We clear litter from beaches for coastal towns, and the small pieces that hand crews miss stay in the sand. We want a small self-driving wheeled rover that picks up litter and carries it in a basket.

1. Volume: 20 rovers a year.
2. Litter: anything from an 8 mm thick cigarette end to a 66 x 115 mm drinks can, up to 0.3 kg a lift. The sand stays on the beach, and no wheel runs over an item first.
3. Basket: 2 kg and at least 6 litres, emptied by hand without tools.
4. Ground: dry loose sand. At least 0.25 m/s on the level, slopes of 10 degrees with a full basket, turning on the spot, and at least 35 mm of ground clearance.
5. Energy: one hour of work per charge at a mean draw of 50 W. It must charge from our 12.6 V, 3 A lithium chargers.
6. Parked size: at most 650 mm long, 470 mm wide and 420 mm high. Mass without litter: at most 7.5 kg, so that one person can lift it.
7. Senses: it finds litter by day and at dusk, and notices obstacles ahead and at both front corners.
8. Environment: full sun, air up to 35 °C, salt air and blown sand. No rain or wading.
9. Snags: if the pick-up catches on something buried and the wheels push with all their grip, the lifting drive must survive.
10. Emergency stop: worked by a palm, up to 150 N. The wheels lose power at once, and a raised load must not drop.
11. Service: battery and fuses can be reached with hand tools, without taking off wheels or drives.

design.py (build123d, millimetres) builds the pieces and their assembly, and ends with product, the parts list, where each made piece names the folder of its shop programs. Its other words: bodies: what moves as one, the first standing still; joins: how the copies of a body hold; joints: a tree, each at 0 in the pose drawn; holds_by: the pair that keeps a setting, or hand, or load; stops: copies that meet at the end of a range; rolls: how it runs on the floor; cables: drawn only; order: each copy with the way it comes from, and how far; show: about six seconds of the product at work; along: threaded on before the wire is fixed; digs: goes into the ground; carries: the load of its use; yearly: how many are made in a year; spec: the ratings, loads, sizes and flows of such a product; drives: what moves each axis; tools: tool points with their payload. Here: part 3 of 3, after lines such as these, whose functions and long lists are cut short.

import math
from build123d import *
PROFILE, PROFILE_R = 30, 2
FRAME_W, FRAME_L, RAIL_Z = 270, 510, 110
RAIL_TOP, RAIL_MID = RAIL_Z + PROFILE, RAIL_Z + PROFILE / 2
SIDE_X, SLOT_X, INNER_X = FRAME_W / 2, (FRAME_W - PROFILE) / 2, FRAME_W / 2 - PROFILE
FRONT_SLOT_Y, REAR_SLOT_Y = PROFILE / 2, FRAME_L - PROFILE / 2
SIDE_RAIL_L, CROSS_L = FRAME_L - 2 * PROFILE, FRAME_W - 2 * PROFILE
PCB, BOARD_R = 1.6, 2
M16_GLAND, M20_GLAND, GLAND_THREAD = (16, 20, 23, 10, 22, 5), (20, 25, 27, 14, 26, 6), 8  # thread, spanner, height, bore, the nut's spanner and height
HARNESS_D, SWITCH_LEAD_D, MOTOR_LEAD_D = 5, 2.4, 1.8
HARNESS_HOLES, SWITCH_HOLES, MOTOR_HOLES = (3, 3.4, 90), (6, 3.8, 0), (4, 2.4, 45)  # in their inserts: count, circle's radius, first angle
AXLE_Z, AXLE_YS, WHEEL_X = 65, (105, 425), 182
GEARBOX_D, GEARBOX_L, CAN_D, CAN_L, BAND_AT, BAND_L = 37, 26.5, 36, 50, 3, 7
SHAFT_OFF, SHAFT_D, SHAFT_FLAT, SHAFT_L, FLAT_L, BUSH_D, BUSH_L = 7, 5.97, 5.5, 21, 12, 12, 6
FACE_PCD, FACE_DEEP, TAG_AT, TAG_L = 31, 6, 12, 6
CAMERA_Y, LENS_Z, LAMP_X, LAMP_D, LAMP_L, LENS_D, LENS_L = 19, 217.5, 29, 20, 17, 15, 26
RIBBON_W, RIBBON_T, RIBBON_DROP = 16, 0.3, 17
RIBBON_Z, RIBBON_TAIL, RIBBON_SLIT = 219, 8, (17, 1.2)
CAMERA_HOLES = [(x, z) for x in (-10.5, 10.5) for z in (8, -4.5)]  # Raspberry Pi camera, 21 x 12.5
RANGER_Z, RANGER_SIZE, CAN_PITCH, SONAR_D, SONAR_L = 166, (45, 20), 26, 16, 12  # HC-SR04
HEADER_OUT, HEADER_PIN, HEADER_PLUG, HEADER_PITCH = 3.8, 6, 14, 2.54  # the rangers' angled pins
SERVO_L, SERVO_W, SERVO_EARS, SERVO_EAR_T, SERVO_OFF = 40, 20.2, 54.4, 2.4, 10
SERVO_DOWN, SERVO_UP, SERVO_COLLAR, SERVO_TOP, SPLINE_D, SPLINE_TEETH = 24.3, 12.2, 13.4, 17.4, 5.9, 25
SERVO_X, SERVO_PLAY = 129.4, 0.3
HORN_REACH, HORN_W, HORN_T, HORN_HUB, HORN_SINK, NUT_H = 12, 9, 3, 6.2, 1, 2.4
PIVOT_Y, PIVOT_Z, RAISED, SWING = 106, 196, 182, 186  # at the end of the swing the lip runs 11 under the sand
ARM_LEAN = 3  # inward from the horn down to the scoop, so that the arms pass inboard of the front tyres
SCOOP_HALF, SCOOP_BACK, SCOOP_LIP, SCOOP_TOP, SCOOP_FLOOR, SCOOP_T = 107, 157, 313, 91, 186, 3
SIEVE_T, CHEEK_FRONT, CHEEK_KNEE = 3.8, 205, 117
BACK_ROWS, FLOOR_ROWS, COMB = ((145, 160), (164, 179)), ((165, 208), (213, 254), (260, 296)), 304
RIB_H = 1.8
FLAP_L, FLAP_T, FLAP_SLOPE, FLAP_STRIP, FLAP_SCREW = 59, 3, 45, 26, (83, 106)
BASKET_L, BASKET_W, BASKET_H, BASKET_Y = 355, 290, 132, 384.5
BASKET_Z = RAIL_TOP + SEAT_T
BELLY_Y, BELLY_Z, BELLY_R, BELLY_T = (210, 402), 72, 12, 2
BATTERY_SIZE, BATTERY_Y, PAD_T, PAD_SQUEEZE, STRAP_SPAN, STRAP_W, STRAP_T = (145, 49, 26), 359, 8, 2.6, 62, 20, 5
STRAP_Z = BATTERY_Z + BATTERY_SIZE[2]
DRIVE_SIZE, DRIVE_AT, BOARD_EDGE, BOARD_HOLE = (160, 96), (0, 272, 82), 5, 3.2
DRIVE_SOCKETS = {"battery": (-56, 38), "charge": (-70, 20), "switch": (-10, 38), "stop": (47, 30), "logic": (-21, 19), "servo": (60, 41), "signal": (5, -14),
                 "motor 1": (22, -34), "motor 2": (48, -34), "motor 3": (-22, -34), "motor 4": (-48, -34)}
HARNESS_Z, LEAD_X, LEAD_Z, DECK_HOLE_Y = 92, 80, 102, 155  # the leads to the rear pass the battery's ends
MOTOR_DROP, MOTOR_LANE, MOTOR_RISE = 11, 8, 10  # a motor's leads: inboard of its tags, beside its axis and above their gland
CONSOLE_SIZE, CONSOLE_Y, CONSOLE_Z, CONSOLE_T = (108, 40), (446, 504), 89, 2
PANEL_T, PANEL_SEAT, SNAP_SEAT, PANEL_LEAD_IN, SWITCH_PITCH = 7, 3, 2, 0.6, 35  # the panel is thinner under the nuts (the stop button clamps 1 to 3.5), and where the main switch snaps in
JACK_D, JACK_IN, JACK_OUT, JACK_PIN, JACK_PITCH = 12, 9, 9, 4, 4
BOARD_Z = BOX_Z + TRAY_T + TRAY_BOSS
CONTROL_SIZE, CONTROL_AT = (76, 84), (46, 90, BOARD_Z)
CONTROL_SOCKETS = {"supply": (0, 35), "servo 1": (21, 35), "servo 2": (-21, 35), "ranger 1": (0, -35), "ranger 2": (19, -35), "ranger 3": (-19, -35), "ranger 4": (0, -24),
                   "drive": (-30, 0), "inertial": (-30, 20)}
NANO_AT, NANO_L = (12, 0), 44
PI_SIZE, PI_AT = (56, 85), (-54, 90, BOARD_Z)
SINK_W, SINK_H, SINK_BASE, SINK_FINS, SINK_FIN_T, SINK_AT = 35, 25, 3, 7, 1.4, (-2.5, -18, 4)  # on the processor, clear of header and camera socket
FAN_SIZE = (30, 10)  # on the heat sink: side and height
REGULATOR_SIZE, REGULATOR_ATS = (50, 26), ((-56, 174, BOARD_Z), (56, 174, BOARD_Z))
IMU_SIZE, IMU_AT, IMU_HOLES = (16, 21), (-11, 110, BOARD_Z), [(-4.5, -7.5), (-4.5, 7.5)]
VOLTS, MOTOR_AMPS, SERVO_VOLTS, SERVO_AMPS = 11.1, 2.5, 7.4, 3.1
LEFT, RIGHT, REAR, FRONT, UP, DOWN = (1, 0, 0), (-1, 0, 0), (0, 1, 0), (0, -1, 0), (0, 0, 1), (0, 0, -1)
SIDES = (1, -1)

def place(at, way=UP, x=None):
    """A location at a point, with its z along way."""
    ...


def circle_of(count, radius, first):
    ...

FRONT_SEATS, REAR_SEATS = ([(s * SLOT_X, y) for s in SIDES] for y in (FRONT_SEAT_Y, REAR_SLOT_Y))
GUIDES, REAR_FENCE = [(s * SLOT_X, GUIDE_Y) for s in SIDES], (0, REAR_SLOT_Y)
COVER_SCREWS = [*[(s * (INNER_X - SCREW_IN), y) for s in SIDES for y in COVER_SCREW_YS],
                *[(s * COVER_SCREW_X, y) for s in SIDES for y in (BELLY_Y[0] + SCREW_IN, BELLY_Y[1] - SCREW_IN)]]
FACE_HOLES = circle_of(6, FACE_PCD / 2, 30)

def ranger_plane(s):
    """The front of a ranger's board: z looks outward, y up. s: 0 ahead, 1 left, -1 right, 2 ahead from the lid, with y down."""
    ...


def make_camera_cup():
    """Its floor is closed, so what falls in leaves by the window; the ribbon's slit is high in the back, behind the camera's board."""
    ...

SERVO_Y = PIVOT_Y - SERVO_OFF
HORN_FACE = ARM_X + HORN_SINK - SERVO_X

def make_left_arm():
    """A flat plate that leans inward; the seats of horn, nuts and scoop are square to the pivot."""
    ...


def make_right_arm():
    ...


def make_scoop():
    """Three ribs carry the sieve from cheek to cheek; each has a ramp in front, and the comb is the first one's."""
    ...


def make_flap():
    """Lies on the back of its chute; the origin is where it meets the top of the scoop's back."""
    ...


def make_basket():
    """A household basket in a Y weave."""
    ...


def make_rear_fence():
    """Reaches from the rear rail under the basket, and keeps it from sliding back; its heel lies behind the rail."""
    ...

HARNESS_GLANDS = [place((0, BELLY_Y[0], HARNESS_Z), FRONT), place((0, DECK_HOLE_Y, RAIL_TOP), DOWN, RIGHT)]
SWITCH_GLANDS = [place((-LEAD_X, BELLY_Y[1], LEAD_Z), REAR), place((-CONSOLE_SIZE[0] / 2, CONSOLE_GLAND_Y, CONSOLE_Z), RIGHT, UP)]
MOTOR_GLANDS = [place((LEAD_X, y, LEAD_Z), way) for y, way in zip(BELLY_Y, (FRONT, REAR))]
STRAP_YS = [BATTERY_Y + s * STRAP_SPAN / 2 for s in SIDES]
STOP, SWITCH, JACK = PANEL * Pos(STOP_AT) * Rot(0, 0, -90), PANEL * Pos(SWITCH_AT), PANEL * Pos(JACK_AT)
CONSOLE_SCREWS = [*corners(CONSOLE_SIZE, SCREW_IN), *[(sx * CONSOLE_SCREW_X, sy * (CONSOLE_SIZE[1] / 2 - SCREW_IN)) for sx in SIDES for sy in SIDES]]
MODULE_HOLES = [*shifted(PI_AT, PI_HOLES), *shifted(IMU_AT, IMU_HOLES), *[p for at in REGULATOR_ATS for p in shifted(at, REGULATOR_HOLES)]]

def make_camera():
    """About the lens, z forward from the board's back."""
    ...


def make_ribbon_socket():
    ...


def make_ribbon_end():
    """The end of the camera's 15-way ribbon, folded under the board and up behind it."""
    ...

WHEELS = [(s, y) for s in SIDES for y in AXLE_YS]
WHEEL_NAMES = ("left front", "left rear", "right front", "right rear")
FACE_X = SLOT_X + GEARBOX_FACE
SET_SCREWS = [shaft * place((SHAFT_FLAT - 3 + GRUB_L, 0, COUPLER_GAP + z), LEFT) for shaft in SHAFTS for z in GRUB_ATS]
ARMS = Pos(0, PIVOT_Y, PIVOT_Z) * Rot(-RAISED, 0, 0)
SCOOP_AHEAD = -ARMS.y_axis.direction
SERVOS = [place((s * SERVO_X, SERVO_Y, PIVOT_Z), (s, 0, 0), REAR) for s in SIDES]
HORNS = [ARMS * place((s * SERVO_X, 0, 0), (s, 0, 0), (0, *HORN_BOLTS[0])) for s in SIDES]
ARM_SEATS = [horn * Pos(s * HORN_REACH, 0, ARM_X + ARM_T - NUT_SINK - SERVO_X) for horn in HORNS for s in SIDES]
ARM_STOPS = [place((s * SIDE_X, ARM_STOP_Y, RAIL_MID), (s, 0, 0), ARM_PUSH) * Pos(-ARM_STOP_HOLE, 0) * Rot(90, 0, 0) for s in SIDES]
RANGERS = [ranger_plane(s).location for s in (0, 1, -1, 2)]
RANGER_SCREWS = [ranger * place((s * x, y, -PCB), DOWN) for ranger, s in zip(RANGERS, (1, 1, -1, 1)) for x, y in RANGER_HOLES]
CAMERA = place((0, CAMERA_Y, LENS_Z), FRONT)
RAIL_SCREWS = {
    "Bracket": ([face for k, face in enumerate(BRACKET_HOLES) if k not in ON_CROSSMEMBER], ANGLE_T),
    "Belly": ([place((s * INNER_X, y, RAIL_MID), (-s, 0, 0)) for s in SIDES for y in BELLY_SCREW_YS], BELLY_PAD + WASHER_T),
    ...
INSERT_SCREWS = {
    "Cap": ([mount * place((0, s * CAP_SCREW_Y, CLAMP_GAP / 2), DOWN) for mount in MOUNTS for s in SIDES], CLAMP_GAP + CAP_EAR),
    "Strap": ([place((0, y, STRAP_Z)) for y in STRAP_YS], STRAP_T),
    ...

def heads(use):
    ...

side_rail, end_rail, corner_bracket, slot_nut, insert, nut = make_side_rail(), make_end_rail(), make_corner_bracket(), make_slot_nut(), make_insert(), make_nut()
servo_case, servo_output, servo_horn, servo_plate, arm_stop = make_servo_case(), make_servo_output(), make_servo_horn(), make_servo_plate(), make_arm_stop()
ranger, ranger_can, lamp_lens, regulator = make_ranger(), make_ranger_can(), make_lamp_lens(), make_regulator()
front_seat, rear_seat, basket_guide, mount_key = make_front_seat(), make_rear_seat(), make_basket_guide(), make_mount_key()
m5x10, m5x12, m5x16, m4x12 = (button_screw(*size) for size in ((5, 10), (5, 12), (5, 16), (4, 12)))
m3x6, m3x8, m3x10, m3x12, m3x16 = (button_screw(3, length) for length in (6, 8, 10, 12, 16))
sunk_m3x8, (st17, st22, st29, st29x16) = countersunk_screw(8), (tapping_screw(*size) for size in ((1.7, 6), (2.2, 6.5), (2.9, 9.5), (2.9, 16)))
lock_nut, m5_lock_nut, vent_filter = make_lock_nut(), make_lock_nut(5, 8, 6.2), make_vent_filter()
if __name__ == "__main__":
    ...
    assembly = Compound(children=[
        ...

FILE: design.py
        Location() * make_camera_cup(),  # Camera cup-1
        *[head * m3x16 for head in heads("Cup")],  # Cup screw
        CAMERA * make_camera(),  # Camera-1
        *[CAMERA * Pos(s * LAMP_X, 0, PCB + LAMP_L) * lamp_lens for s in SIDES],  # Lamp lens
        CAMERA * make_ribbon_socket(),  # Ribbon socket-1
        CAMERA * make_ribbon_end(),  # Ribbon end-1
        *[CAMERA * Pos(x, y, PCB) * st17 for x, y in CAMERA_HOLES],  # Camera screw
        *[at * ranger for at in RANGERS],  # Ranger
        *[at * Pos(s * CAN_PITCH / 2, 0) * ranger_can for at in RANGERS for s in SIDES],  # Ranger can
        *[at * st17 for at in RANGER_SCREWS],  # Ranger screw

        *[servo * servo_plate for servo in SERVOS],  # Servo plate
        *[servo * servo_case for servo in SERVOS],  # Servo case
        *[head * m3x6 for head in heads("Ear")],  # Ear screw
        *[head * m3x10 for head in heads("Plate")],  # Plate screw
        *[horn * servo_output for horn in HORNS],  # Servo output
        *[horn * servo_horn for horn in HORNS],  # Servo horn
        *[horn * Pos(0, 0, HORN_FACE) * m3x8 for horn in HORNS],  # Horn screw
        *[seat * Pos(0, 0, 2 * NUT_H) * m3x12 for seat in ARM_SEATS],  # Arm bolt
        *[seat * Pos(0, 0, k * NUT_H) * nut for k in (0, 1) for seat in ARM_SEATS],  # Arm nut
        ARMS * Rot(0, ARM_LEAN, 0) * make_left_arm(),  # Left arm-1
        ARMS * Rot(0, -ARM_LEAN, 0) * make_right_arm(),  # Right arm-1
        ARMS * make_scoop(),  # Scoop-1
        *[head * m3x8 for head in heads("Cheek")],  # Cheek screw
        ARMS * Pos(0, -SCOOP_BACK, -SCOOP_TOP) * Rot(FLAP_SLOPE - 90, 0, 0) * Rot(0, 180, 0) * make_flap(),  # Flap-1
        *[ARMS * place((s * FLAP_SCREW[0], -SCOOP_BACK - SCOOP_T, -FLAP_SCREW[1]), FRONT) * m3x12 for s in SIDES],  # Flap screw
        *[ARMS * place((s * FLAP_SCREW[0], FLAP_T - SCOOP_BACK, -FLAP_SCREW[1]), REAR) * lock_nut for s in SIDES],  # Flap nut
        *[at * arm_stop for at in ARM_STOPS],  # Arm stop
        *[head * m5x10 for head in heads("Arm stop")],  # Arm stop screw with thread lock

        *[Pos(x, y, RAIL_TOP) * front_seat for x, y in FRONT_SEATS],  # Front seat
        *[Pos(x, y, RAIL_TOP) * rear_seat for x, y in REAR_SEATS],  # Rear seat
        *[place((x, y, RAIL_TOP), UP, (x, 0, 0)) * basket_guide for x, y in GUIDES],  # Basket guide
        Pos(*REAR_FENCE, RAIL_TOP) * make_rear_fence(),  # Rear fence-1
        *[head * m5x10 for head in heads("Seat")],  # Seat screw
        Pos(0, BASKET_Y, BASKET_Z) * make_basket(),  # Basket-1
    ])


# The product

def copies(name, *numbers):
    return [f"{name}-{n}" for n in numbers]


def every(name, count):
    return copies(name, *range(1, count + 1))


def share(name, k, each):
    """The copies that belong to the k-th of several like groups."""
    return copies(name, *range(k * each + 1, (k + 1) * each + 1))


def listed(name, table):
    """Each copy of a nut or insert, with its use and its place."""
    places = [(use, face) for use, (faces, _) in table.items() for face in faces]
    return [(f"{name}-{n}", use, face) for n, (use, face) in enumerate(places, 1)]


def numbers(vector):
    return [round(v, 3) + 0 for v in vector]


INSERT_HOSTS = [*[mount for mount in every("Motor mount", 4) for _ in SIDES], *["Under-tray-1"] * len(STRAP_YS + COVER_SCREWS), *["Front panel-1"] * 6,
                *["Servo plate-1"] * 4, *["Servo plate-2"] * 4, *["Left wall-1"] * 4, *["Right wall-1"] * 4, *["Left wall-1"] * 2, *["Right wall-1"] * 2,
                *["Front panel-1"] * 3, *["Rear panel-1"] * 3, "Left wall-1", "Right wall-1", *["Left arm-1"] * 2, *["Right arm-1"] * 2]
INSERTS = [(name, host, face) for (name, _, face), host in zip(listed("Insert", INSERT_SCREWS), INSERT_HOSTS)]


def put(names, way=None, travel=30):
    step = {"put": [names] if isinstance(names, str) else names}
    return {**step, "from": numbers(way), "travel": travel} if way else step


def driven(names, places, travel=25):
    """Steps for pieces that come in along their own axes."""
    ways = {}
    for name, at in zip(names, places):
        ways.setdefault(tuple(numbers(at.z_axis.direction)), []).append(name)
    return [put(batch, way, travel) for way, batch in ways.items()]


def screwed(use, k=0, groups=1):
    places = heads(use)
    each = len(places) // groups
    return driven(share(f"{use} screw", k, each), places[k * each:])


def with_inserts(host):
    mine = [(name, face) for name, its_host, face in INSERTS if its_host == host]
    return [put(host), *driven(*zip(*mine), travel=8)]


def group(name, steps, way=None, travel=30):
    return [{"group": name, "steps": steps}, put(f"@{name}", way, travel)]


def loaded_rail(name, way, length, middle, comes=None, fittings=()):
    """A rail with its nuts slid into the slots."""
    along_x = way == LEFT
    nuts = [nut for nut, _, face in listed("Slot nut", RAIL_SCREWS)
            if (abs(face.x_axis.direction.X) > 0.5) == along_x and abs((face.position.Y if along_x else face.position.X) - middle) < PROFILE]
    return group(name[:-2].lower() + name[-2:], [put(name), put(nuts, way, length + 10), *fittings], comes, 40)


def side_rail_steps(n, s):
    """The arm's stop is set to a template from the rail's front end, and screwed tight on the bench."""
    stop = [put(f"{part}-{n}", (s, 0, 0)) for part in ("Arm stop", "Arm stop screw with thread lock")]
    return loaded_rail(f"Side rail-{n}", REAR, SIDE_RAIL_L, s * SLOT_X, UP, stop)


def wheel_steps(k, s):
    n, out = k + 1, (s, 0, 0)
    return [*group(f"mount {n}", [*with_inserts(f"Motor mount-{n}"), put(share("Mount key", k, 2), UP, 10)], DOWN), *screwed("Mount", k, 4),
            put([f"{part}-{n}" for part in ("Gearbox", "Motor can", "Motor ring", "Motor shaft")], DOWN, 45),
            put(f"Motor cap-{n}", DOWN), *screwed("Cap", k, 4),
            put(f"Coupler-{n}", out), *driven(share("Set screw", k, 2), SET_SCREWS[2 * k:], 10),
            put([f"{part}-{n}" for part in ("Rim", "Tyre", "Tyre insert")], out, 45), put(f"Wheel screw-{n}", out, 45)]


def gland_steps(name, n, gland, aside=None):
    """The gland goes in from outside and its nut from within, after a move from the side where the room is narrow."""
    out = gland.z_axis.direction
    nut = {"put": [f"{name} gland nut-{n}"], "path": [numbers(-out * 12), aside]} if aside else put(f"{name} gland nut-{n}", -out, 10)
    return [put([f"{name} gland-{n}", f"{name} gland insert-{n}"], out, 12), nut]


def switch_steps():
    """The panel is fitted out on the bench, and then closes the box."""
    panel = [put("Switch panel-1"), put(["Stop body-1", "Stop head-1"], REAR), put("Stop nut-1", FRONT), put("Stop contacts-1", FRONT),
             put("Charge socket-1", REAR), put("Socket nut-1", FRONT), put("Socket cap-1", REAR), put(["Main switch-1", "Switch rocker-1"], REAR)]
    return [put("Switch box-1"), *gland_steps("Rear", 2, SWITCH_GLANDS[1], [0, CONSOLE_Y[1] - CONSOLE_Y[0], 0]), put("Switch gasket-1", REAR),
            *group("switch panel", panel, REAR, 40), put(every("Switch panel screw", len(CONSOLE_SCREWS)), REAR)]


def ranger_steps(k):
    return [put([f"Ranger-{k + 1}", *share("Ranger can", k, 2)], -RANGERS[k].z_axis.direction, 16), *driven(share("Ranger screw", k, 2), RANGER_SCREWS[2 * k:], 12)]

def wall_steps(k, s, side):
    n = k + 1
    servo = [*with_inserts(f"Servo plate-{n}"), put([f"Servo case-{n}", f"Servo output-{n}"], SERVOS[k].y_axis.direction, 40), *screwed("Ear", k, 2)]
    return group(f"{side} wall", [*with_inserts(f"{side.title()} wall-1"), put(f"Vent filter-{n}", (-s, 0, 0)), *ranger_steps(n),
                                  *group(f"servo {n}", servo, (-s, 0, 0)), *screwed("Plate", k, 2)], UP, 120)


def arm_steps(k, s, side):
    """Two nuts, run up under each bolt's head, space it off the arm; the bolt then goes into the horn's thread."""
    n, out, inward = k + 1, (s, 0, 0), (-s, 0, 0)
    bolts = [step for b in (2 * k + 1, 2 * k + 2) for step in group(
        f"arm bolt {b}", [put(f"Arm bolt-{b}"), put(f"Arm nut-{b + 4}", inward, 15), put(f"Arm nut-{b}", inward, 15)], out, 15)]
    return [put(f"Servo horn-{n}", out), put(f"Horn screw-{n}", out), *group(f"{side} arm", with_inserts(f"{side.title()} arm-1"), out, 50), *bolts]


def wire(d, colour, *points):
    """A lead on the frame through the corners given, each bent to a little over three diameters."""
    points = [Vector(p) for p in points]
    ways = [(b - a).normalized() for a, b in zip(points, points[1:])]
    through = [(points[0], ways[0])]
    for corner, before, after in zip(points[1:], ways, ways[1:]):
        back = 3.2 * d * math.tan(math.radians(before.get_angle(after)) / 2)
        through += [(corner - before * back, before), (corner + after * back, after)] if back > 0.01 else [(corner, before)]
    through.append((points[-1], ways[-1]))
    return {"d": d, "finish": f"{colour} plastic", "through": [["frame", numbers(at), numbers(way)] for at, way in through]}


def cores(d, colours, first, last, *points, between=LEFT):
    """Leads side by side. first, last: from one terminal to the next at each end; between: the way they spread elsewhere."""
    apart = [Vector(first)] * 2 + [Vector(between) * 1.1 * d] * (len(points) - 4) + [Vector(last)] * 2
    return [wire(d, colour, *[Vector(p) + step * (k - (len(colours) - 1) / 2) for p, step in zip(points, apart)]) for k, colour in enumerate(colours)]


POWER, SERVO_LEAD, SENSOR_LEAD = ("black", "red"), ("brown", "red", "orange"), ("red", "yellow", "green", "black")
XT60, XT30, VH, XH = (16, 7.2), (10.5, 5), (10.5, 3.96), (7, 2.5)  # plugs: height above the board, pitch
MINI_FIT, MICRO_FIT, COMBICON = (13, 5.5), (10, 3), (9.5, 3.5)


def rising(at, z):
    """From a terminal straight up to a height."""
    return [at, (at[0], at[1], z)]


def from_drive(socket, plug, z, pin=0):
    """pin: -1 or 1 for one of a pair."""
    x, y = DRIVE_SOCKETS[socket]
    return rising((DRIVE_AT[0] + x + pin * plug[1] / 2, DRIVE_AT[1] + y, DRIVE_AT[2] + PCB + plug[0]), z)


def to_controller(socket, plug, z):
    x, y = CONTROL_SOCKETS[socket]
    return rising((CONTROL_AT[0] + x, CONTROL_AT[1] + y, BOARD_Z + PCB + plug[0]), z)[::-1]


def from_regulator(k, x, z):
    return rising((REGULATOR_ATS[k][0] + x, REGULATOR_ATS[k][1], BOARD_Z + 11), z)


def across(plug):
    return (plug[1], 0, 0)


def through(gland, hole, inside, outside):
    """Straight through a hole of a gland's insert, from a depth inside the wall to a height outside it."""
    return [(gland * Pos(*hole, z)).position for z in (-inside, outside)]


def motor_leads(s, y):
    """Soldered to the motor and sleeved on the bench; the leads of an axle share a gland, cross high up, and drop close by each motor's end."""
    rear, leads = y == AXLE_YS[1], []
    for pin, colour in zip((-1, 1), POWER):
        spread = MOTOR_HOLES[1] * math.cos(math.radians(MOTOR_HOLES[2]))
        top, tag = 116 - 2.5 * s + 10 * rear + pin, Vector(s * (FACE_X - GEARBOX_L - CAN_L - TAG_L), y + SHAFT_OFF, AXLE_Z + pin * TAG_AT)
        inside, outside = through(MOTOR_GLANDS[rear], (s * spread, (-pin if rear else pin) * spread), 70 if rear else 20, M16_GLAND[2] + 6)
        way = [(inside.X, 275, top)] if rear else [(LEAD_X - 16, 262, top), (inside.X, 250, top - 4)]
        drop, lane = tag.X - s * (MOTOR_DROP - pin), tag.Y + (1 if rear else -1) * (MOTOR_LANE + s)
        leads.append(wire(MOTOR_LEAD_D, colour, *from_drive(f"motor {3 - s - rear}", VH, top, pin), *way, inside, outside,
                          (outside.X, lane, outside.Z + MOTOR_RISE * (not rear)), (drop, lane, outside.Z + MOTOR_RISE), (drop, tag.Y, tag.Z), tag))
    return leads


def switch_leads(socket, plug, top, colours, holes, terminals):
    """Past the battery's end, and in a level bend into the switch box's end. holes: for each lead, its hole in the under-tray's gland."""
    ring, leads = circle_of(*SWITCH_HOLES), []
    for pin, colour, k, terminal in zip((-1, 1), colours, holes, terminals):
        inside, outside = through(SWITCH_GLANDS[0], ring[k], 36, M20_GLAND[2] + 4)
        within, bend = through(SWITCH_GLANDS[1], ring[4 - k], GLAND_THREAD, M20_GLAND[2] + 15 - ring[k][0])
        leads.append(wire(SWITCH_LEAD_D, colour, *from_drive(socket, plug, top + 1.3 * pin, pin), (inside.X, STRAP_YS[1] - 6, top + 1.3 * pin), inside, outside,
                          bend, within, (terminal.position.X, within.Y, within.Z), terminal.position))
    return leads


def to_box(colour, hole, start, end):
    """A sheathed cable from the under-tray, under the crossmember and up through the deck."""
    u, v = circle_of(*HARNESS_HOLES)[hole]
    inside, corner = through(HARNESS_GLANDS[0], (u, v), 15, BELLY_Y[0] - DECK_HOLE_Y - v)
    return wire(HARNESS_D, colour, *start, inside, corner, (corner.X, corner.Y, end[0][2]), *end)


def ranger_lead(k):
    """Straight on through the length of its plug. From the front, with its pins upward, an HC-SR04 has GND, Echo, Trig and VCC from left to right."""
    plane, edge = ranger_plane((0, 1, -1, 2)[k]), RANGER_SIZE[1] / 2
    pins, above = (plane.from_local_coords((0, edge + high, -PCB - HEADER_OUT)) for high in (HEADER_PIN, HEADER_PLUG + 4))
    over, plug = to_controller(f"ranger {k + 1}", XH, above.Z)
    return cores(1.1, SENSOR_LEAD, -plane.x_dir * HEADER_PITCH, across(XH), pins, above, (above + over) / 2, over, plug, between=UP)


def inertial_lead():
    """From front to rear the module has VCC, GND, SCL and SDA, and the controller's socket SCL, SDA, GND and 5 V; the cores cross one above another."""
    module, socket, leads = ("red", "black", "yellow", "green"), ("yellow", "green", "black", "red"), []
    for k, colour in enumerate(module):
        top = 170 + 1.5 * k
        ends = (rising((IMU_AT[0] + 4.75, IMU_AT[1], BOARD_Z + PCB + 7), top), k), (to_controller("inertial", XH, top), socket.index(colour))
        leads.append(wire(1.1, colour, *[Vector(p) + Vector(ALONG_XH) * (pin - 1.5) for points, pin in ends for p in points]))
    return leads


def fan_leads():
    """From the fan's side to pins 2 (5 V) and 9 (GND) of the computer's header."""
    side, top = PI_AT[0] + SINK_AT[0] - FAN_SIZE[0] / 2, BOARD_Z + SINK_AT[2] + SINK_H + FAN_SIZE[1] / 2
    return [wire(1.1, colour, (side, PI_AT[1] + start, top), *rising((PI_AT[0] + x, PI_AT[1] + y, BOARD_Z + 10), top)[::-1])
            for colour, start, x, y in (("red", -29, -25.8, -34.1), ("black", -24, -23.2, -24))]


def servo_lead(n, s):
    outlet = [(s * (SERVO_X - SERVO_DOWN + 3), SERVO_Y + SERVO_L / 2 + y, PIVOT_Z) for y in (0, 22)]
    return cores(1.6, SERVO_LEAD, (0, 0, 1.6), across(VH), *outlet, *to_controller(f"servo {n}", VH, PIVOT_Z))


NANO_END, ALONG_XH = (CONTROL_AT[0] + NANO_AT[0] + NANO_L / 2, CONTROL_AT[1] + NANO_AT[1], BOARD_Z + 7), (0, XH[1], 0)
CABLES = [
    *cores(3, POWER, across(XT60), across(XT60), *rising((-55, BATTERY_Y - 14, STRAP_Z), 131), *from_drive("battery", XT60, 131)[::-1]),
    *switch_leads("switch", XT30, 118, ("red", "red"), (3, 0), [SWITCH * Pos(0, 3.5 * s, -25) for s in (-1, 1)]),
    *switch_leads("stop", COMBICON, 124, ("yellow", "yellow"), (4, 5), [STOP * Pos(4.4, 6.65 * s, -34) for s in (-1, 1)]),
    *switch_leads("charge", MINI_FIT, 110, POWER, (2, 1), [JACK * Pos(s * JACK_PITCH / 2, 0, -JACK_IN - JACK_PIN) for s in (-1, 1)]),
    *[lead for s, y in WHEELS for lead in motor_leads(s, y)],
    to_box("grey", 0, from_drive("signal", XH, 134), to_controller("drive", XH, 194)),
    to_box("black", 1, [*from_drive("logic", XH, 110), (-12, 250, 110)], from_regulator(0, 20.5, 182)[::-1]),
    to_box("black", 2, [*from_drive("servo", MICRO_FIT, 114), (32, 270, 114), (16, 246, 106)], from_regulator(1, -20.5, 182)[::-1]),
    *cores(1.8, POWER, (0, 4, 0), (0, -2.54, 0), *from_regulator(0, -20.5, 182), *rising((PI_AT[0] - 25.8, PI_AT[1] - 30.3, BOARD_Z + 10), 182)[::-1]),
    *cores(2.2, POWER, (0, 4, 0), across(VH), *from_regulator(1, 20.5, 184), *to_controller("supply", VH, 184)),
    *servo_lead(1, 1), *servo_lead(2, -1), *ranger_lead(0), *ranger_lead(1), *ranger_lead(2), *ranger_lead(3), *inertial_lead(), *fan_leads(),
    wire(RIBBON_T, "blue", *[(0, CAMERA_Y + k * RIBBON_TAIL, RIBBON_Z) for k in (1, 2)], *rising((PI_AT[0] + 16, PI_AT[1] + 3, BOARD_Z + 7), RIBBON_Z)[::-1]),
    wire(3, "black", *[(PI_AT[0] + 1, PI_AT[1] + y, BOARD_Z + 13) for y in (36, 62)], (PI_AT[0] + 1, PI_AT[1] + 62, 212), (NANO_END[0] + 15, NANO_END[1], 212),
         (NANO_END[0] + 15, *NANO_END[1:]), NANO_END),
]


def made(folder, material="ASA", finish="white plastic"):
    return {"folder": folder, "material": material, "finish": finish}


def bought(name, finish, material, grams, **more):
    return {"bought": name, "finish": finish, "material": material, "grams": grams, **more}


def standard(name, finish="stainless steel"):
    return {"bought": name, "finish": finish}


def thread(d, pitch, start, end, male=False):
    return {"male": male, "d": d, "pitch": pitch, "from": numbers(start), "to": numbers(end)}


def gland_pieces(name, size, insert, grams):
    unit = f"split cable gland M{size[0]} x 1.5 with slit insert {insert} and lock nut, nylon, IP54"
    return {f"{name} gland": bought(unit, "light grey plastic", "PA6", grams[0], threads=[thread(size[0], 1.5, (0, 0, -GLAND_THREAD), (0, 0, 0), True)]),
            f"{name} gland insert": bought(unit, "black rubber", "rubber", grams[1]),
            f"{name} gland nut": bought(unit, "light grey plastic", "PA6", grams[2], threads=[thread(size[0], 1.5, (0, 0, -BELLY_T - size[5]), (0, 0, -BELLY_T))])}


GEARMOTOR = "gear motor, 37 mm spur gearbox 100:1 on a 36 x 50 brushed motor, 12 V, 60 rpm, 1 N m rated at 1 A, 2.8 N m stall at 2.5 A"
SERVO = "digital servo 40 x 20, steel gears, 270 deg, 7.4 V, 0.96 N m rated, 3 N m stall at 3.1 A"
STOP_BUTTON = "emergency stop button 16 mm, 30 mm head, twist release, 1 NC, IP65"
ROCKER_SWITCH = "round rocker switch for a 23 mm hole, on-off, 20 A 12 V DC, sealed, IP65"
CHARGE_SOCKET = "round charging socket M12, two poles, keyed, 5 A, IP67, with nut and screw cap"
WHEEL = "model monster truck wheel 130 x 60, chromed rim with glued tyre and foam, 12 mm hexagon"
BONDED_SEAL = "bonded seal M5, 5.7 x 9 x 1, stainless steel and nitrile"
COMPUTER = "single-board computer Raspberry Pi 4 with black anodised heat sink 35 x 35 x 25, 5 V 6 W"
NIGHT_CAMERA = "camera module OV5647 with two infrared LEDs, 3.3 V 1.2 W in all"
RANGER = "ultrasonic sensor module HC-SR04, 5 V 15 mA"
BLACK = "blackened steel"
# The screws of wheels, couplers, motor caps and arms have a nylon locking patch, which their standard names leave out
SCREW_SIZES = {"ISO7380 M5x10": ("Bracket", "Belly", "Seat"), "ISO7380 M5x12": ("Mount", "Foot", "Flange"), "ISO7380 M5x16": ("Cross",), "ISO7380 M4x12": ("Wheel",),
               "ISO7380 M3x6": ("Ear", "Cover"), "ISO7380 M3x8": ("Tab",), "ISO7380 M3x10": ("Strap", "Panel", "Plate"), "ISO7380 M3x12": ("Cap",), "ISO7380 M3x16": ("Cup",),
               "ISO10642 M3x8": ("Lid",), "ISO4026 M3x4": ("Set",),
               "TAPPING 2.9x9.5": ("Board",), "TAPPING 2.9x16": ("Switch panel",), "TAPPING 2.2x6.5": ("Module",), "TAPPING 1.7x6": ("Camera", "Ranger")}
WHEEL_JOINTS = [f"{name} wheel" for name in WHEEL_NAMES]
LIP_AT = numbers((ARMS * Pos(0, 3 - COMB, SIEVE_T + RIB_H - SCOOP_FLOOR)).position)

product = {
    "name": "Beach litter collecting rover",
    "yearly": 20,
    "pieces": {
        **{name: made(name.lower().replace(" ", "_"), "aluminium 6063-T6", "aluminium") for name in ("Side rail", "End rail", "Crossmember", "Corner bracket", "Arm stop")},
        **{name: made(name.lower().replace(" ", "_").replace("-", "_")) for name in (
            "Front deck", "Rear deck", "Motor mount", "Mount key", "Motor cap", "Under-tray", "Battery strap", "Switch box", "Switch panel", "Board tray", "Front panel",
            "Left wall", "Right wall", "Rear panel", "Lid", "Hood cover", "Camera cup", "Servo plate", "Left arm", "Right arm", "Scoop", "Flap", "Front seat", "Rear seat", "Rear fence", "Basket guide")},
        "Coupler": made("coupler", "brass C360", "brass"),
        **{f"{use} gasket": made(f"{use.lower()}_gasket", "foam", "black foam") for use in ("Lid", "Tray", "Switch")},
        "Vent filter": made("vent_filter", "foam", "grey foam"),
        "Battery pad": made("battery_pad", "foam", "black foam"),
        "Drive board": made("drive_board", "FR4", "green plastic"),
        "Controller board": made("controller_board", "FR4", "green plastic"),

        "Gearbox": bought(GEARMOTOR, "zinc steel", "steel", 100, threads=[thread(3, 0.5, (x, y, 0), (x, y, -FACE_DEEP)) for x, y in FACE_HOLES]),
        "Motor can": bought(GEARMOTOR, "black paint", "steel", 151),
        "Motor ring": bought(GEARMOTOR, "brass", "steel", 5),
        "Motor shaft": bought(GEARMOTOR, "steel", "steel", 6),
        "Rim": bought(WHEEL, "chrome", "ABS", 30),
        "Tyre": bought(WHEEL, "black rubber", "rubber", 128),
        "Tyre insert": bought(WHEEL, "grey foam", "foam", 20),
        "Servo case": bought(SERVO, "black plastic", "PA6", 60),
        "Servo output": bought(SERVO, "steel", "steel", 1.5, threads=[thread(3, 0.5, (0, 0, SERVO_TOP), (0, 0, SERVO_TOP - 6.5))]),
        "Servo horn": bought("servo horn, two arms, 25 teeth, tapped M3", "black paint", "aluminium", 2.5,
                             threads=[thread(3, 0.5, (s * HORN_REACH, 0, HORN_FACE), (s * HORN_REACH, 0, HORN_FACE - HORN_T)) for s in SIDES]),
        "Breather": bought("self-adhesive membrane vent 13 mm on a polyester backing, IP67", "white plastic", "PET", 0.1),
        "Seal ring": bought(BONDED_SEAL, "stainless steel", "stainless steel", 0.18),
        "Seal lip": bought(BONDED_SEAL, "black rubber", "rubber", 0.02),
        "Basket": bought("household storage basket, Y weave, 11 litres", "white plastic", "PP", 280),
        "Battery": bought("lithium battery pack 3S 11.1 V 5 Ah, 30 A, with protection board and thermistor", "blue plastic", "PVC", 380),
        "Computer": bought(COMPUTER, "green plastic", "FR4", 28),
        "Computer ports": bought(COMPUTER, "steel", "steel", 18),
        "Heat sink": bought(COMPUTER, "black paint", "aluminium", 30),
        "Fan": bought("axial fan 30 x 30 x 10, 5 V 0.1 A", "black plastic", "PA6", 8),
        "Logic regulator": bought("step-down converter module, 12 V to 5 V 5 A, XH input", "blue plastic", "FR4", 18),
        "Servo regulator": bought("step-down converter module, 12 V to 7.4 V 8 A, Micro-Fit input", "blue plastic", "FR4", 20),
        "Inertial board": bought("inertial sensor module MPU-6050, 5 V 5 mA", "blue plastic", "FR4", 2),
        "Camera": bought(NIGHT_CAMERA, "black plastic", "FR4", 16),
        "Lamp lens": bought(NIGHT_CAMERA, "clear", "acrylic", 1),
        "Ribbon socket": bought(NIGHT_CAMERA, "#ddd8c4 plastic", "PA6", 0.3),
        "Ribbon end": bought(NIGHT_CAMERA, "blue plastic", "PET", 0.03),
        "Ranger": bought(RANGER, "black plastic", "FR4", 6),
        "Ranger can": bought(RANGER, "aluminium", "aluminium", 1.2),
        "Stop body": bought(STOP_BUTTON, "yellow plastic", "PA6", 5, threads=[thread(16, 1, (0, 0, -9.5), (0, 0, -0.5), True)]),
        "Stop head": bought(STOP_BUTTON, "red plastic", "PA6", 6),
        "Stop nut": bought(STOP_BUTTON, "black plastic", "PA6", 1.5, threads=[thread(16, 1, (0, 0, -PANEL_SEAT - 4), (0, 0, -PANEL_SEAT))]),
        "Stop contacts": bought(STOP_BUTTON, "black plastic", "PA6", 5),
        "Main switch": bought(ROCKER_SWITCH, "black plastic", "PA6", 6),
        "Switch rocker": bought(ROCKER_SWITCH, "black plastic", "PA6", 2.5),
        "Charge socket": bought(CHARGE_SOCKET, "black plastic", "PA6", 4,
                                threads=[thread(JACK_D, 1, (0, 0, -JACK_IN), (0, 0, 0), True), thread(JACK_D, 1, (0, 0, 2), (0, 0, JACK_OUT), True)]),
        "Socket nut": bought(CHARGE_SOCKET, "zinc steel", "steel", 2, threads=[thread(JACK_D, 1, (0, 0, -PANEL_SEAT - 4.3), (0, 0, -PANEL_SEAT))]),
        "Socket cap": bought(CHARGE_SOCKET, "black plastic", "PA6", 1, threads=[thread(JACK_D, 1, (0, 0, 2), (0, 0, JACK_OUT + 0.5))]),
        **gland_pieces("Harness", M20_GLAND, "3 x 5", (10.5, 2, 2)),
        **gland_pieces("Rear", M20_GLAND, "6 x 2.5", (10.5, 2, 2)),
        **gland_pieces("Small", M16_GLAND, "4 x 2", (6, 1, 1.3)),
        "Slot nut": bought("slot nut with spring leaf for profile 30, slot 8, M5, steel", "zinc steel", "steel", 3.7, threads=[thread(5, 0.8, (0, 0, 1.6), (0, 0, -4.2))]),
        "Insert": {"bought": "INSERT M3x4"},
        **{f"{use} screw": standard(size) for size, uses in SCREW_SIZES.items() for use in uses},
        "Cross nut": standard("ISO7040 M5"),
        "Tray bolt": standard("ISO7380 M3x10"),
        "Tray nut": standard("ISO10511 M3"),
        "Horn screw": standard("ISO7380 M3x8", BLACK),
        "Arm bolt": standard("ISO7380 M3x12"),
        "Arm nut": standard("ISO4032 M3", BLACK),
        "Arm stop screw with thread lock": standard("ISO7380 M5x10"),  # a nylon patch
        "Cheek screw": standard("ISO7380 M3x8", BLACK),
        "Flap screw": standard("ISO7380 M3x12", BLACK),
        "Flap nut": standard("ISO10511 M3", BLACK),
    },
    "bodies": {
        "frame": ["Side rail-1"],
        **{wheel: [*[f"{part}-{n}" for part in ("Motor shaft", "Coupler", "Rim", "Tyre", "Tyre insert", "Wheel screw")], *share("Set screw", n - 1, 2)]
           for n, wheel in enumerate(WHEEL_JOINTS, 1)},
        "arms": ["Left arm-1", "Right arm-1", "Scoop-1", "Flap-1", *every("Arm bolt", 4), *every("Arm nut", 8), *every("Cheek screw", 4),
                 *[copy for part in ("Servo output", "Servo horn", "Horn screw", "Flap screw", "Flap nut") for copy in every(part, 2)],
                 *[name for name, host, _ in INSERTS if host.endswith("arm-1")]],
        "stop button": ["Stop head-1"],
        "rocker": ["Switch rocker-1"],
    },
    # A bead of neutral silicone, laid from inside, closes the box's seams, the gaps round the camera cup, the rangers' cans and the servos,
    # and the ribbon's slit; it isn't drawn
    "joins": [
        *[[name, host, "press"] for name, host, _ in INSERTS],  # knurled, and melted in with a hot iron
        *[[key, f"Motor mount-{k + 1}", "glue"] for k in range(4) for key in share("Mount key", k, 2)],
        *[["Basket-1", seat, "rests"] for seat in every("Front seat", 2) + every("Rear seat", 2)],  # between the fences and the guides
        ["Main switch-1", "Switch panel-1", "snap"],
        ["Breather-1", "Under-tray-1", "glue"],
        ["Battery pad-1", "Under-tray-1", "glue"],
        ["Vent filter-1", "Left wall-1", "glue"],
        ["Vent filter-2", "Right wall-1", "glue"],
        ["Heat sink-1", "Computer-1", "glue"],  # heat-conducting neutral silicone
        ["Fan-1", "Heat sink-1", "glue"],  # neutral silicone under its corners
        ["Hood cover-1", "Lid-1", "glue"],  # neutral silicone all round
    ],
    "joints": [
        *[{"name": wheel, "type": "hinge", "on": "frame", "moves": wheel, "at": [s * FACE_X, y, AXLE_Z], "axis": list(LEFT)} for wheel, (s, y) in zip(WHEEL_JOINTS, WHEELS)],
        {"name": "arms", "type": "hinge", "on": "frame", "moves": "arms", "at": [0, PIVOT_Y, PIVOT_Z], "axis": list(LEFT), "range": [0, SWING]},
        {"name": "stop button", "type": "slide", "on": "frame", "moves": "stop button", "at": numbers(STOP.position), "axis": list(FRONT), "range": [0, 4],
         "holds_by": ["Stop head-1", "Stop body-1"]},
        {"name": "main switch", "type": "hinge", "on": "frame", "moves": "rocker", "at": numbers(SWITCH.position), "axis": list(RIGHT), "range": [0, 20],
         "holds_by": ["Switch rocker-1", "Main switch-1"]},
    ],
    "stops": [{"joint": "arms", "at": SWING, "between": [f"{side} arm-1", f"Arm stop-{n}"]} for n, side in enumerate(("Left", "Right"), 1)],
    "digs": ["Scoop-1"],
    # Wheels: stall torque and free speed at the pack's voltage. Arms: the controller holds the servos to this speed, and sets the dump position.
    # While the scoop digs, the arms lie on their stops, which carry the push on the lip into the side rails; the controller's lower limit is taught there.
    # The controller keeps the wheels still while the lip enters or leaves the sand.
    # The sand is shaken out just above the beach, before the lift.
    # The lowered flap stands in the front ranger's beam: that echo tells the controller that the scoop is down, and the lid's ranger and the camera look over it.
    "drives": [
        *[{"joint": wheel, "by": [f"Gearbox-{n}", f"Motor shaft-{n}"], "rated": 1, "peak": 2.6, "speed": 330} for n, wheel in enumerate(WHEEL_JOINTS, 1)],
        *[{"joint": "arms", "by": [f"Servo case-{n}", f"Servo output-{n}"], "rated": 0.96, "peak": 3, "speed": 130} for n in (1, 2)],
    ],
    "tools": [{"on": "Scoop-1", "at": numbers((ARMS * Pos(0, -(SCOOP_BACK + SCOOP_LIP) / 2, SIEVE_T - SCOOP_FLOOR)).position), "payload_kg": 0.3}],
    "rolls": {"along": list(FRONT), "wheels": [[wheel, f"Tyre-{n}"] for n, wheel in enumerate(WHEEL_JOINTS, 1)]},
    "carries": [{"on": ["Basket-1"], "newtons": 20}],
    # Pack, 11.1 V: XT60 and 14 AWG to the drive board's 15 A fuse, then by XT30 and 16 AWG through the main switch; 16 A for the second that every drive stalls.
    #   A 12.6 V 3 A lithium charger plugs into the capped socket (Mini-Fit, 16 AWG, 5 A fuse); a diode keeps its pins dead and blocks a reversed supply.
    # Switched 11.1 V: the logic regulator (1.5 A; 3 A fuse, XH, 2 x 22 AWG), and the stop button's closed contact (1 A fuse, Combicon, 16 AWG),
    #   which feeds both relays' coils and precharges both rails before the relays close: through fusible resistors, and the arms' rail ahead of its fuse.
    # Wheel rail, 11.1 V behind a 16 A relay: a MOSFET bridge with dead time and a shunt for each side, and from it
    #   a VH plug and a 20 AWG pair to each motor (2.5 A stalled). The Nano stops a side that draws over 2.2 A for a second.
    # Arm rail, 11.1 V behind a second relay: the servo regulator (4.6 A; 5 A fuse, Micro-Fit, 2 x 18 AWG).
    # The stop button cuts the wheels at once. A capacitor holds the arms' relay for 2.5 s more, in which the Nano sets the scoop down at 60 deg/s
    #   on the sand or the basket (stop category 1); it does the same at 10 V, before the pack cuts off. After a stop it waits for a new start.
    # 5 V 5 A, logic regulator: the computer (20 AWG); from it the camera by its ribbon, the fan by two pins of the header, and the Nano by USB.
    # 7.4 V 8 A, servo regulator: the controller board (VH, 18 AWG), and from it each servo (3.1 A stalled; VH, three cores)
    #   and the Nano's VIN, behind a diode that keeps USB power from the servos.
    # 5 V 0.1 A, Nano: four rangers and the inertial board, each by a four-core lead. An eight-core cable takes the bridges' inputs to the drive board,
    #   and brings back the voltage behind the stop button and each side's current.
    # There are no brakes or wheel encoders; each servo reads its own potentiometer.
    "cables": CABLES,
    # Each lead is plugged in as soon as both its ends are there
    "order": [
        *loaded_rail("End rail-1", LEFT, FRAME_W, FRONT_SLOT_Y),
        *[step for n, s in enumerate(SIDES, 1) for step in side_rail_steps(n, s)],
        *loaded_rail("End rail-2", LEFT, FRAME_W, REAR_SLOT_Y, UP), put(every("Corner bracket", 6), UP), *screwed("Bracket"),
        put("Crossmember-1", UP), put(copies("Cross screw", 1, 2), FRONT), put(copies("Cross nut", 1, 2), REAR),
        *group("under-tray", [
            *with_inserts("Under-tray-1"), put("Breather-1", FRONT, 10), *gland_steps("Harness", 1, HARNESS_GLANDS[0]), *gland_steps("Rear", 1, SWITCH_GLANDS[0]),
            *gland_steps("Small", 1, MOTOR_GLANDS[0]), *gland_steps("Small", 2, MOTOR_GLANDS[1]),
            put("Drive board-1", UP, 70), put(share("Board screw", 0, 4), UP, 70)], DOWN, 40),
        *[put([*share("Seal ring", k, 2), *share("Seal lip", k, 2)], (-s, 0, 0), 10) for k, s in enumerate(SIDES)], *screwed("Belly"),
        *group("switch box", switch_steps(), DOWN), *screwed("Flange"),
        *[step for k, (s, _) in enumerate(WHEELS) for step in wheel_steps(k, s)],
        put("Battery pad-1", UP, 70), put("Battery-1", UP, 70), put("Battery strap-1", UP, 50), *screwed("Strap"),
        *group("front deck", [put("Front deck-1"), *gland_steps("Harness", 2, HARNESS_GLANDS[1]),
                              put("Board tray-1", UP), put(every("Tray bolt", 2), UP), put(every("Tray nut", 2), DOWN)], UP),
        put(copies("Cross screw", 3, 4), UP), put(copies("Cross nut", 3, 4), DOWN),
        put(["Computer-1", "Computer ports-1", "Heat sink-1"], UP), put("Fan-1", UP), put(["Controller board-1", "Logic regulator-1", "Servo regulator-1", "Inertial board-1"], UP),
        put([*share("Board screw", 1, 4), *every("Module screw", len(MODULE_HOLES))], UP),
        *group("front panel", [
            *with_inserts("Front panel-1"), *ranger_steps(0),
            *group("camera", [put("Camera cup-1"), put(["Camera-1", "Ribbon socket-1", "Ribbon end-1", *every("Lamp lens", 2)], FRONT), put(every("Camera screw", 4), FRONT)], REAR),
            *screwed("Cup")], UP, 120),
        *wall_steps(0, 1, "left"), *wall_steps(1, -1, "right"), put(copies("Foot screw", 1, 2, 4, 6), UP, 120),
        *[{"put": [f"Foot screw-{n}"], "path": [[0, 0, 14], [-24 * s, 0, 0], [0, 0, 110]]} for n, s in zip((3, 5), SIDES)], *screwed("Tab"),
        *group("rear panel", with_inserts("Rear panel-1"), REAR), *screwed("Panel"),
        put("Lid gasket-1", UP), *group("lid", [put("Lid-1"), *ranger_steps(3), put("Hood cover-1", REAR)], UP), *screwed("Lid"),
        put("Tray gasket-1", UP), put("Rear deck-1", UP), *screwed("Cover"),
        put("Front seat-1", LEFT), put("Front seat-2", RIGHT), put([*every("Rear seat", 2), *every("Basket guide", 2), "Rear fence-1"], UP), *screwed("Seat"), put("Basket-1", UP, 120),
        *arm_steps(0, 1, "left"), *arm_steps(1, -1, "right"),
        *group("scoop", [put("Scoop-1"), put("Flap-1", -SCOOP_AHEAD), put(every("Flap screw", 2), SCOOP_AHEAD), put(every("Flap nut", 2), -SCOOP_AHEAD)], UP, 160),
        *screwed("Cheek"),
    ],
    "show": [
        {"move": {"arms": SWING}, "seconds": 2.2},
        {"move": {"roll": 200}, "seconds": 1},
        {"move": {"arms": RAISED - 14}, "seconds": 0.4},
        {"move": {"arms": RAISED - 6}, "seconds": 0.3},
        {"move": {"arms": RAISED - 14}, "seconds": 0.3},
        {"move": {"arms": 0}, "seconds": 2},
        {"move": {"roll": 0}, "seconds": 1},
    ],
    # Loads: both servos stalled against the lip, the wheels' whole grip on the lip, a wheel stalled, and a palm on the stop button.
    "spec": {"grams": 5600, "volts": VOLTS, "watts": 50, "run_hours": 1,
             "loads": [{"on": "Scoop-1", "newtons": 19, "way": numbers(-ARMS.z_axis.direction), "at": LIP_AT},
                       {"on": "Scoop-1", "newtons": 45, "way": numbers(-SCOOP_AHEAD), "at": LIP_AT},
                       {"joint": WHEEL_JOINTS[0], "newton_metres": 2.6}, {"on": "Stop body-1", "newtons": 150, "way": list(FRONT)}]},
}
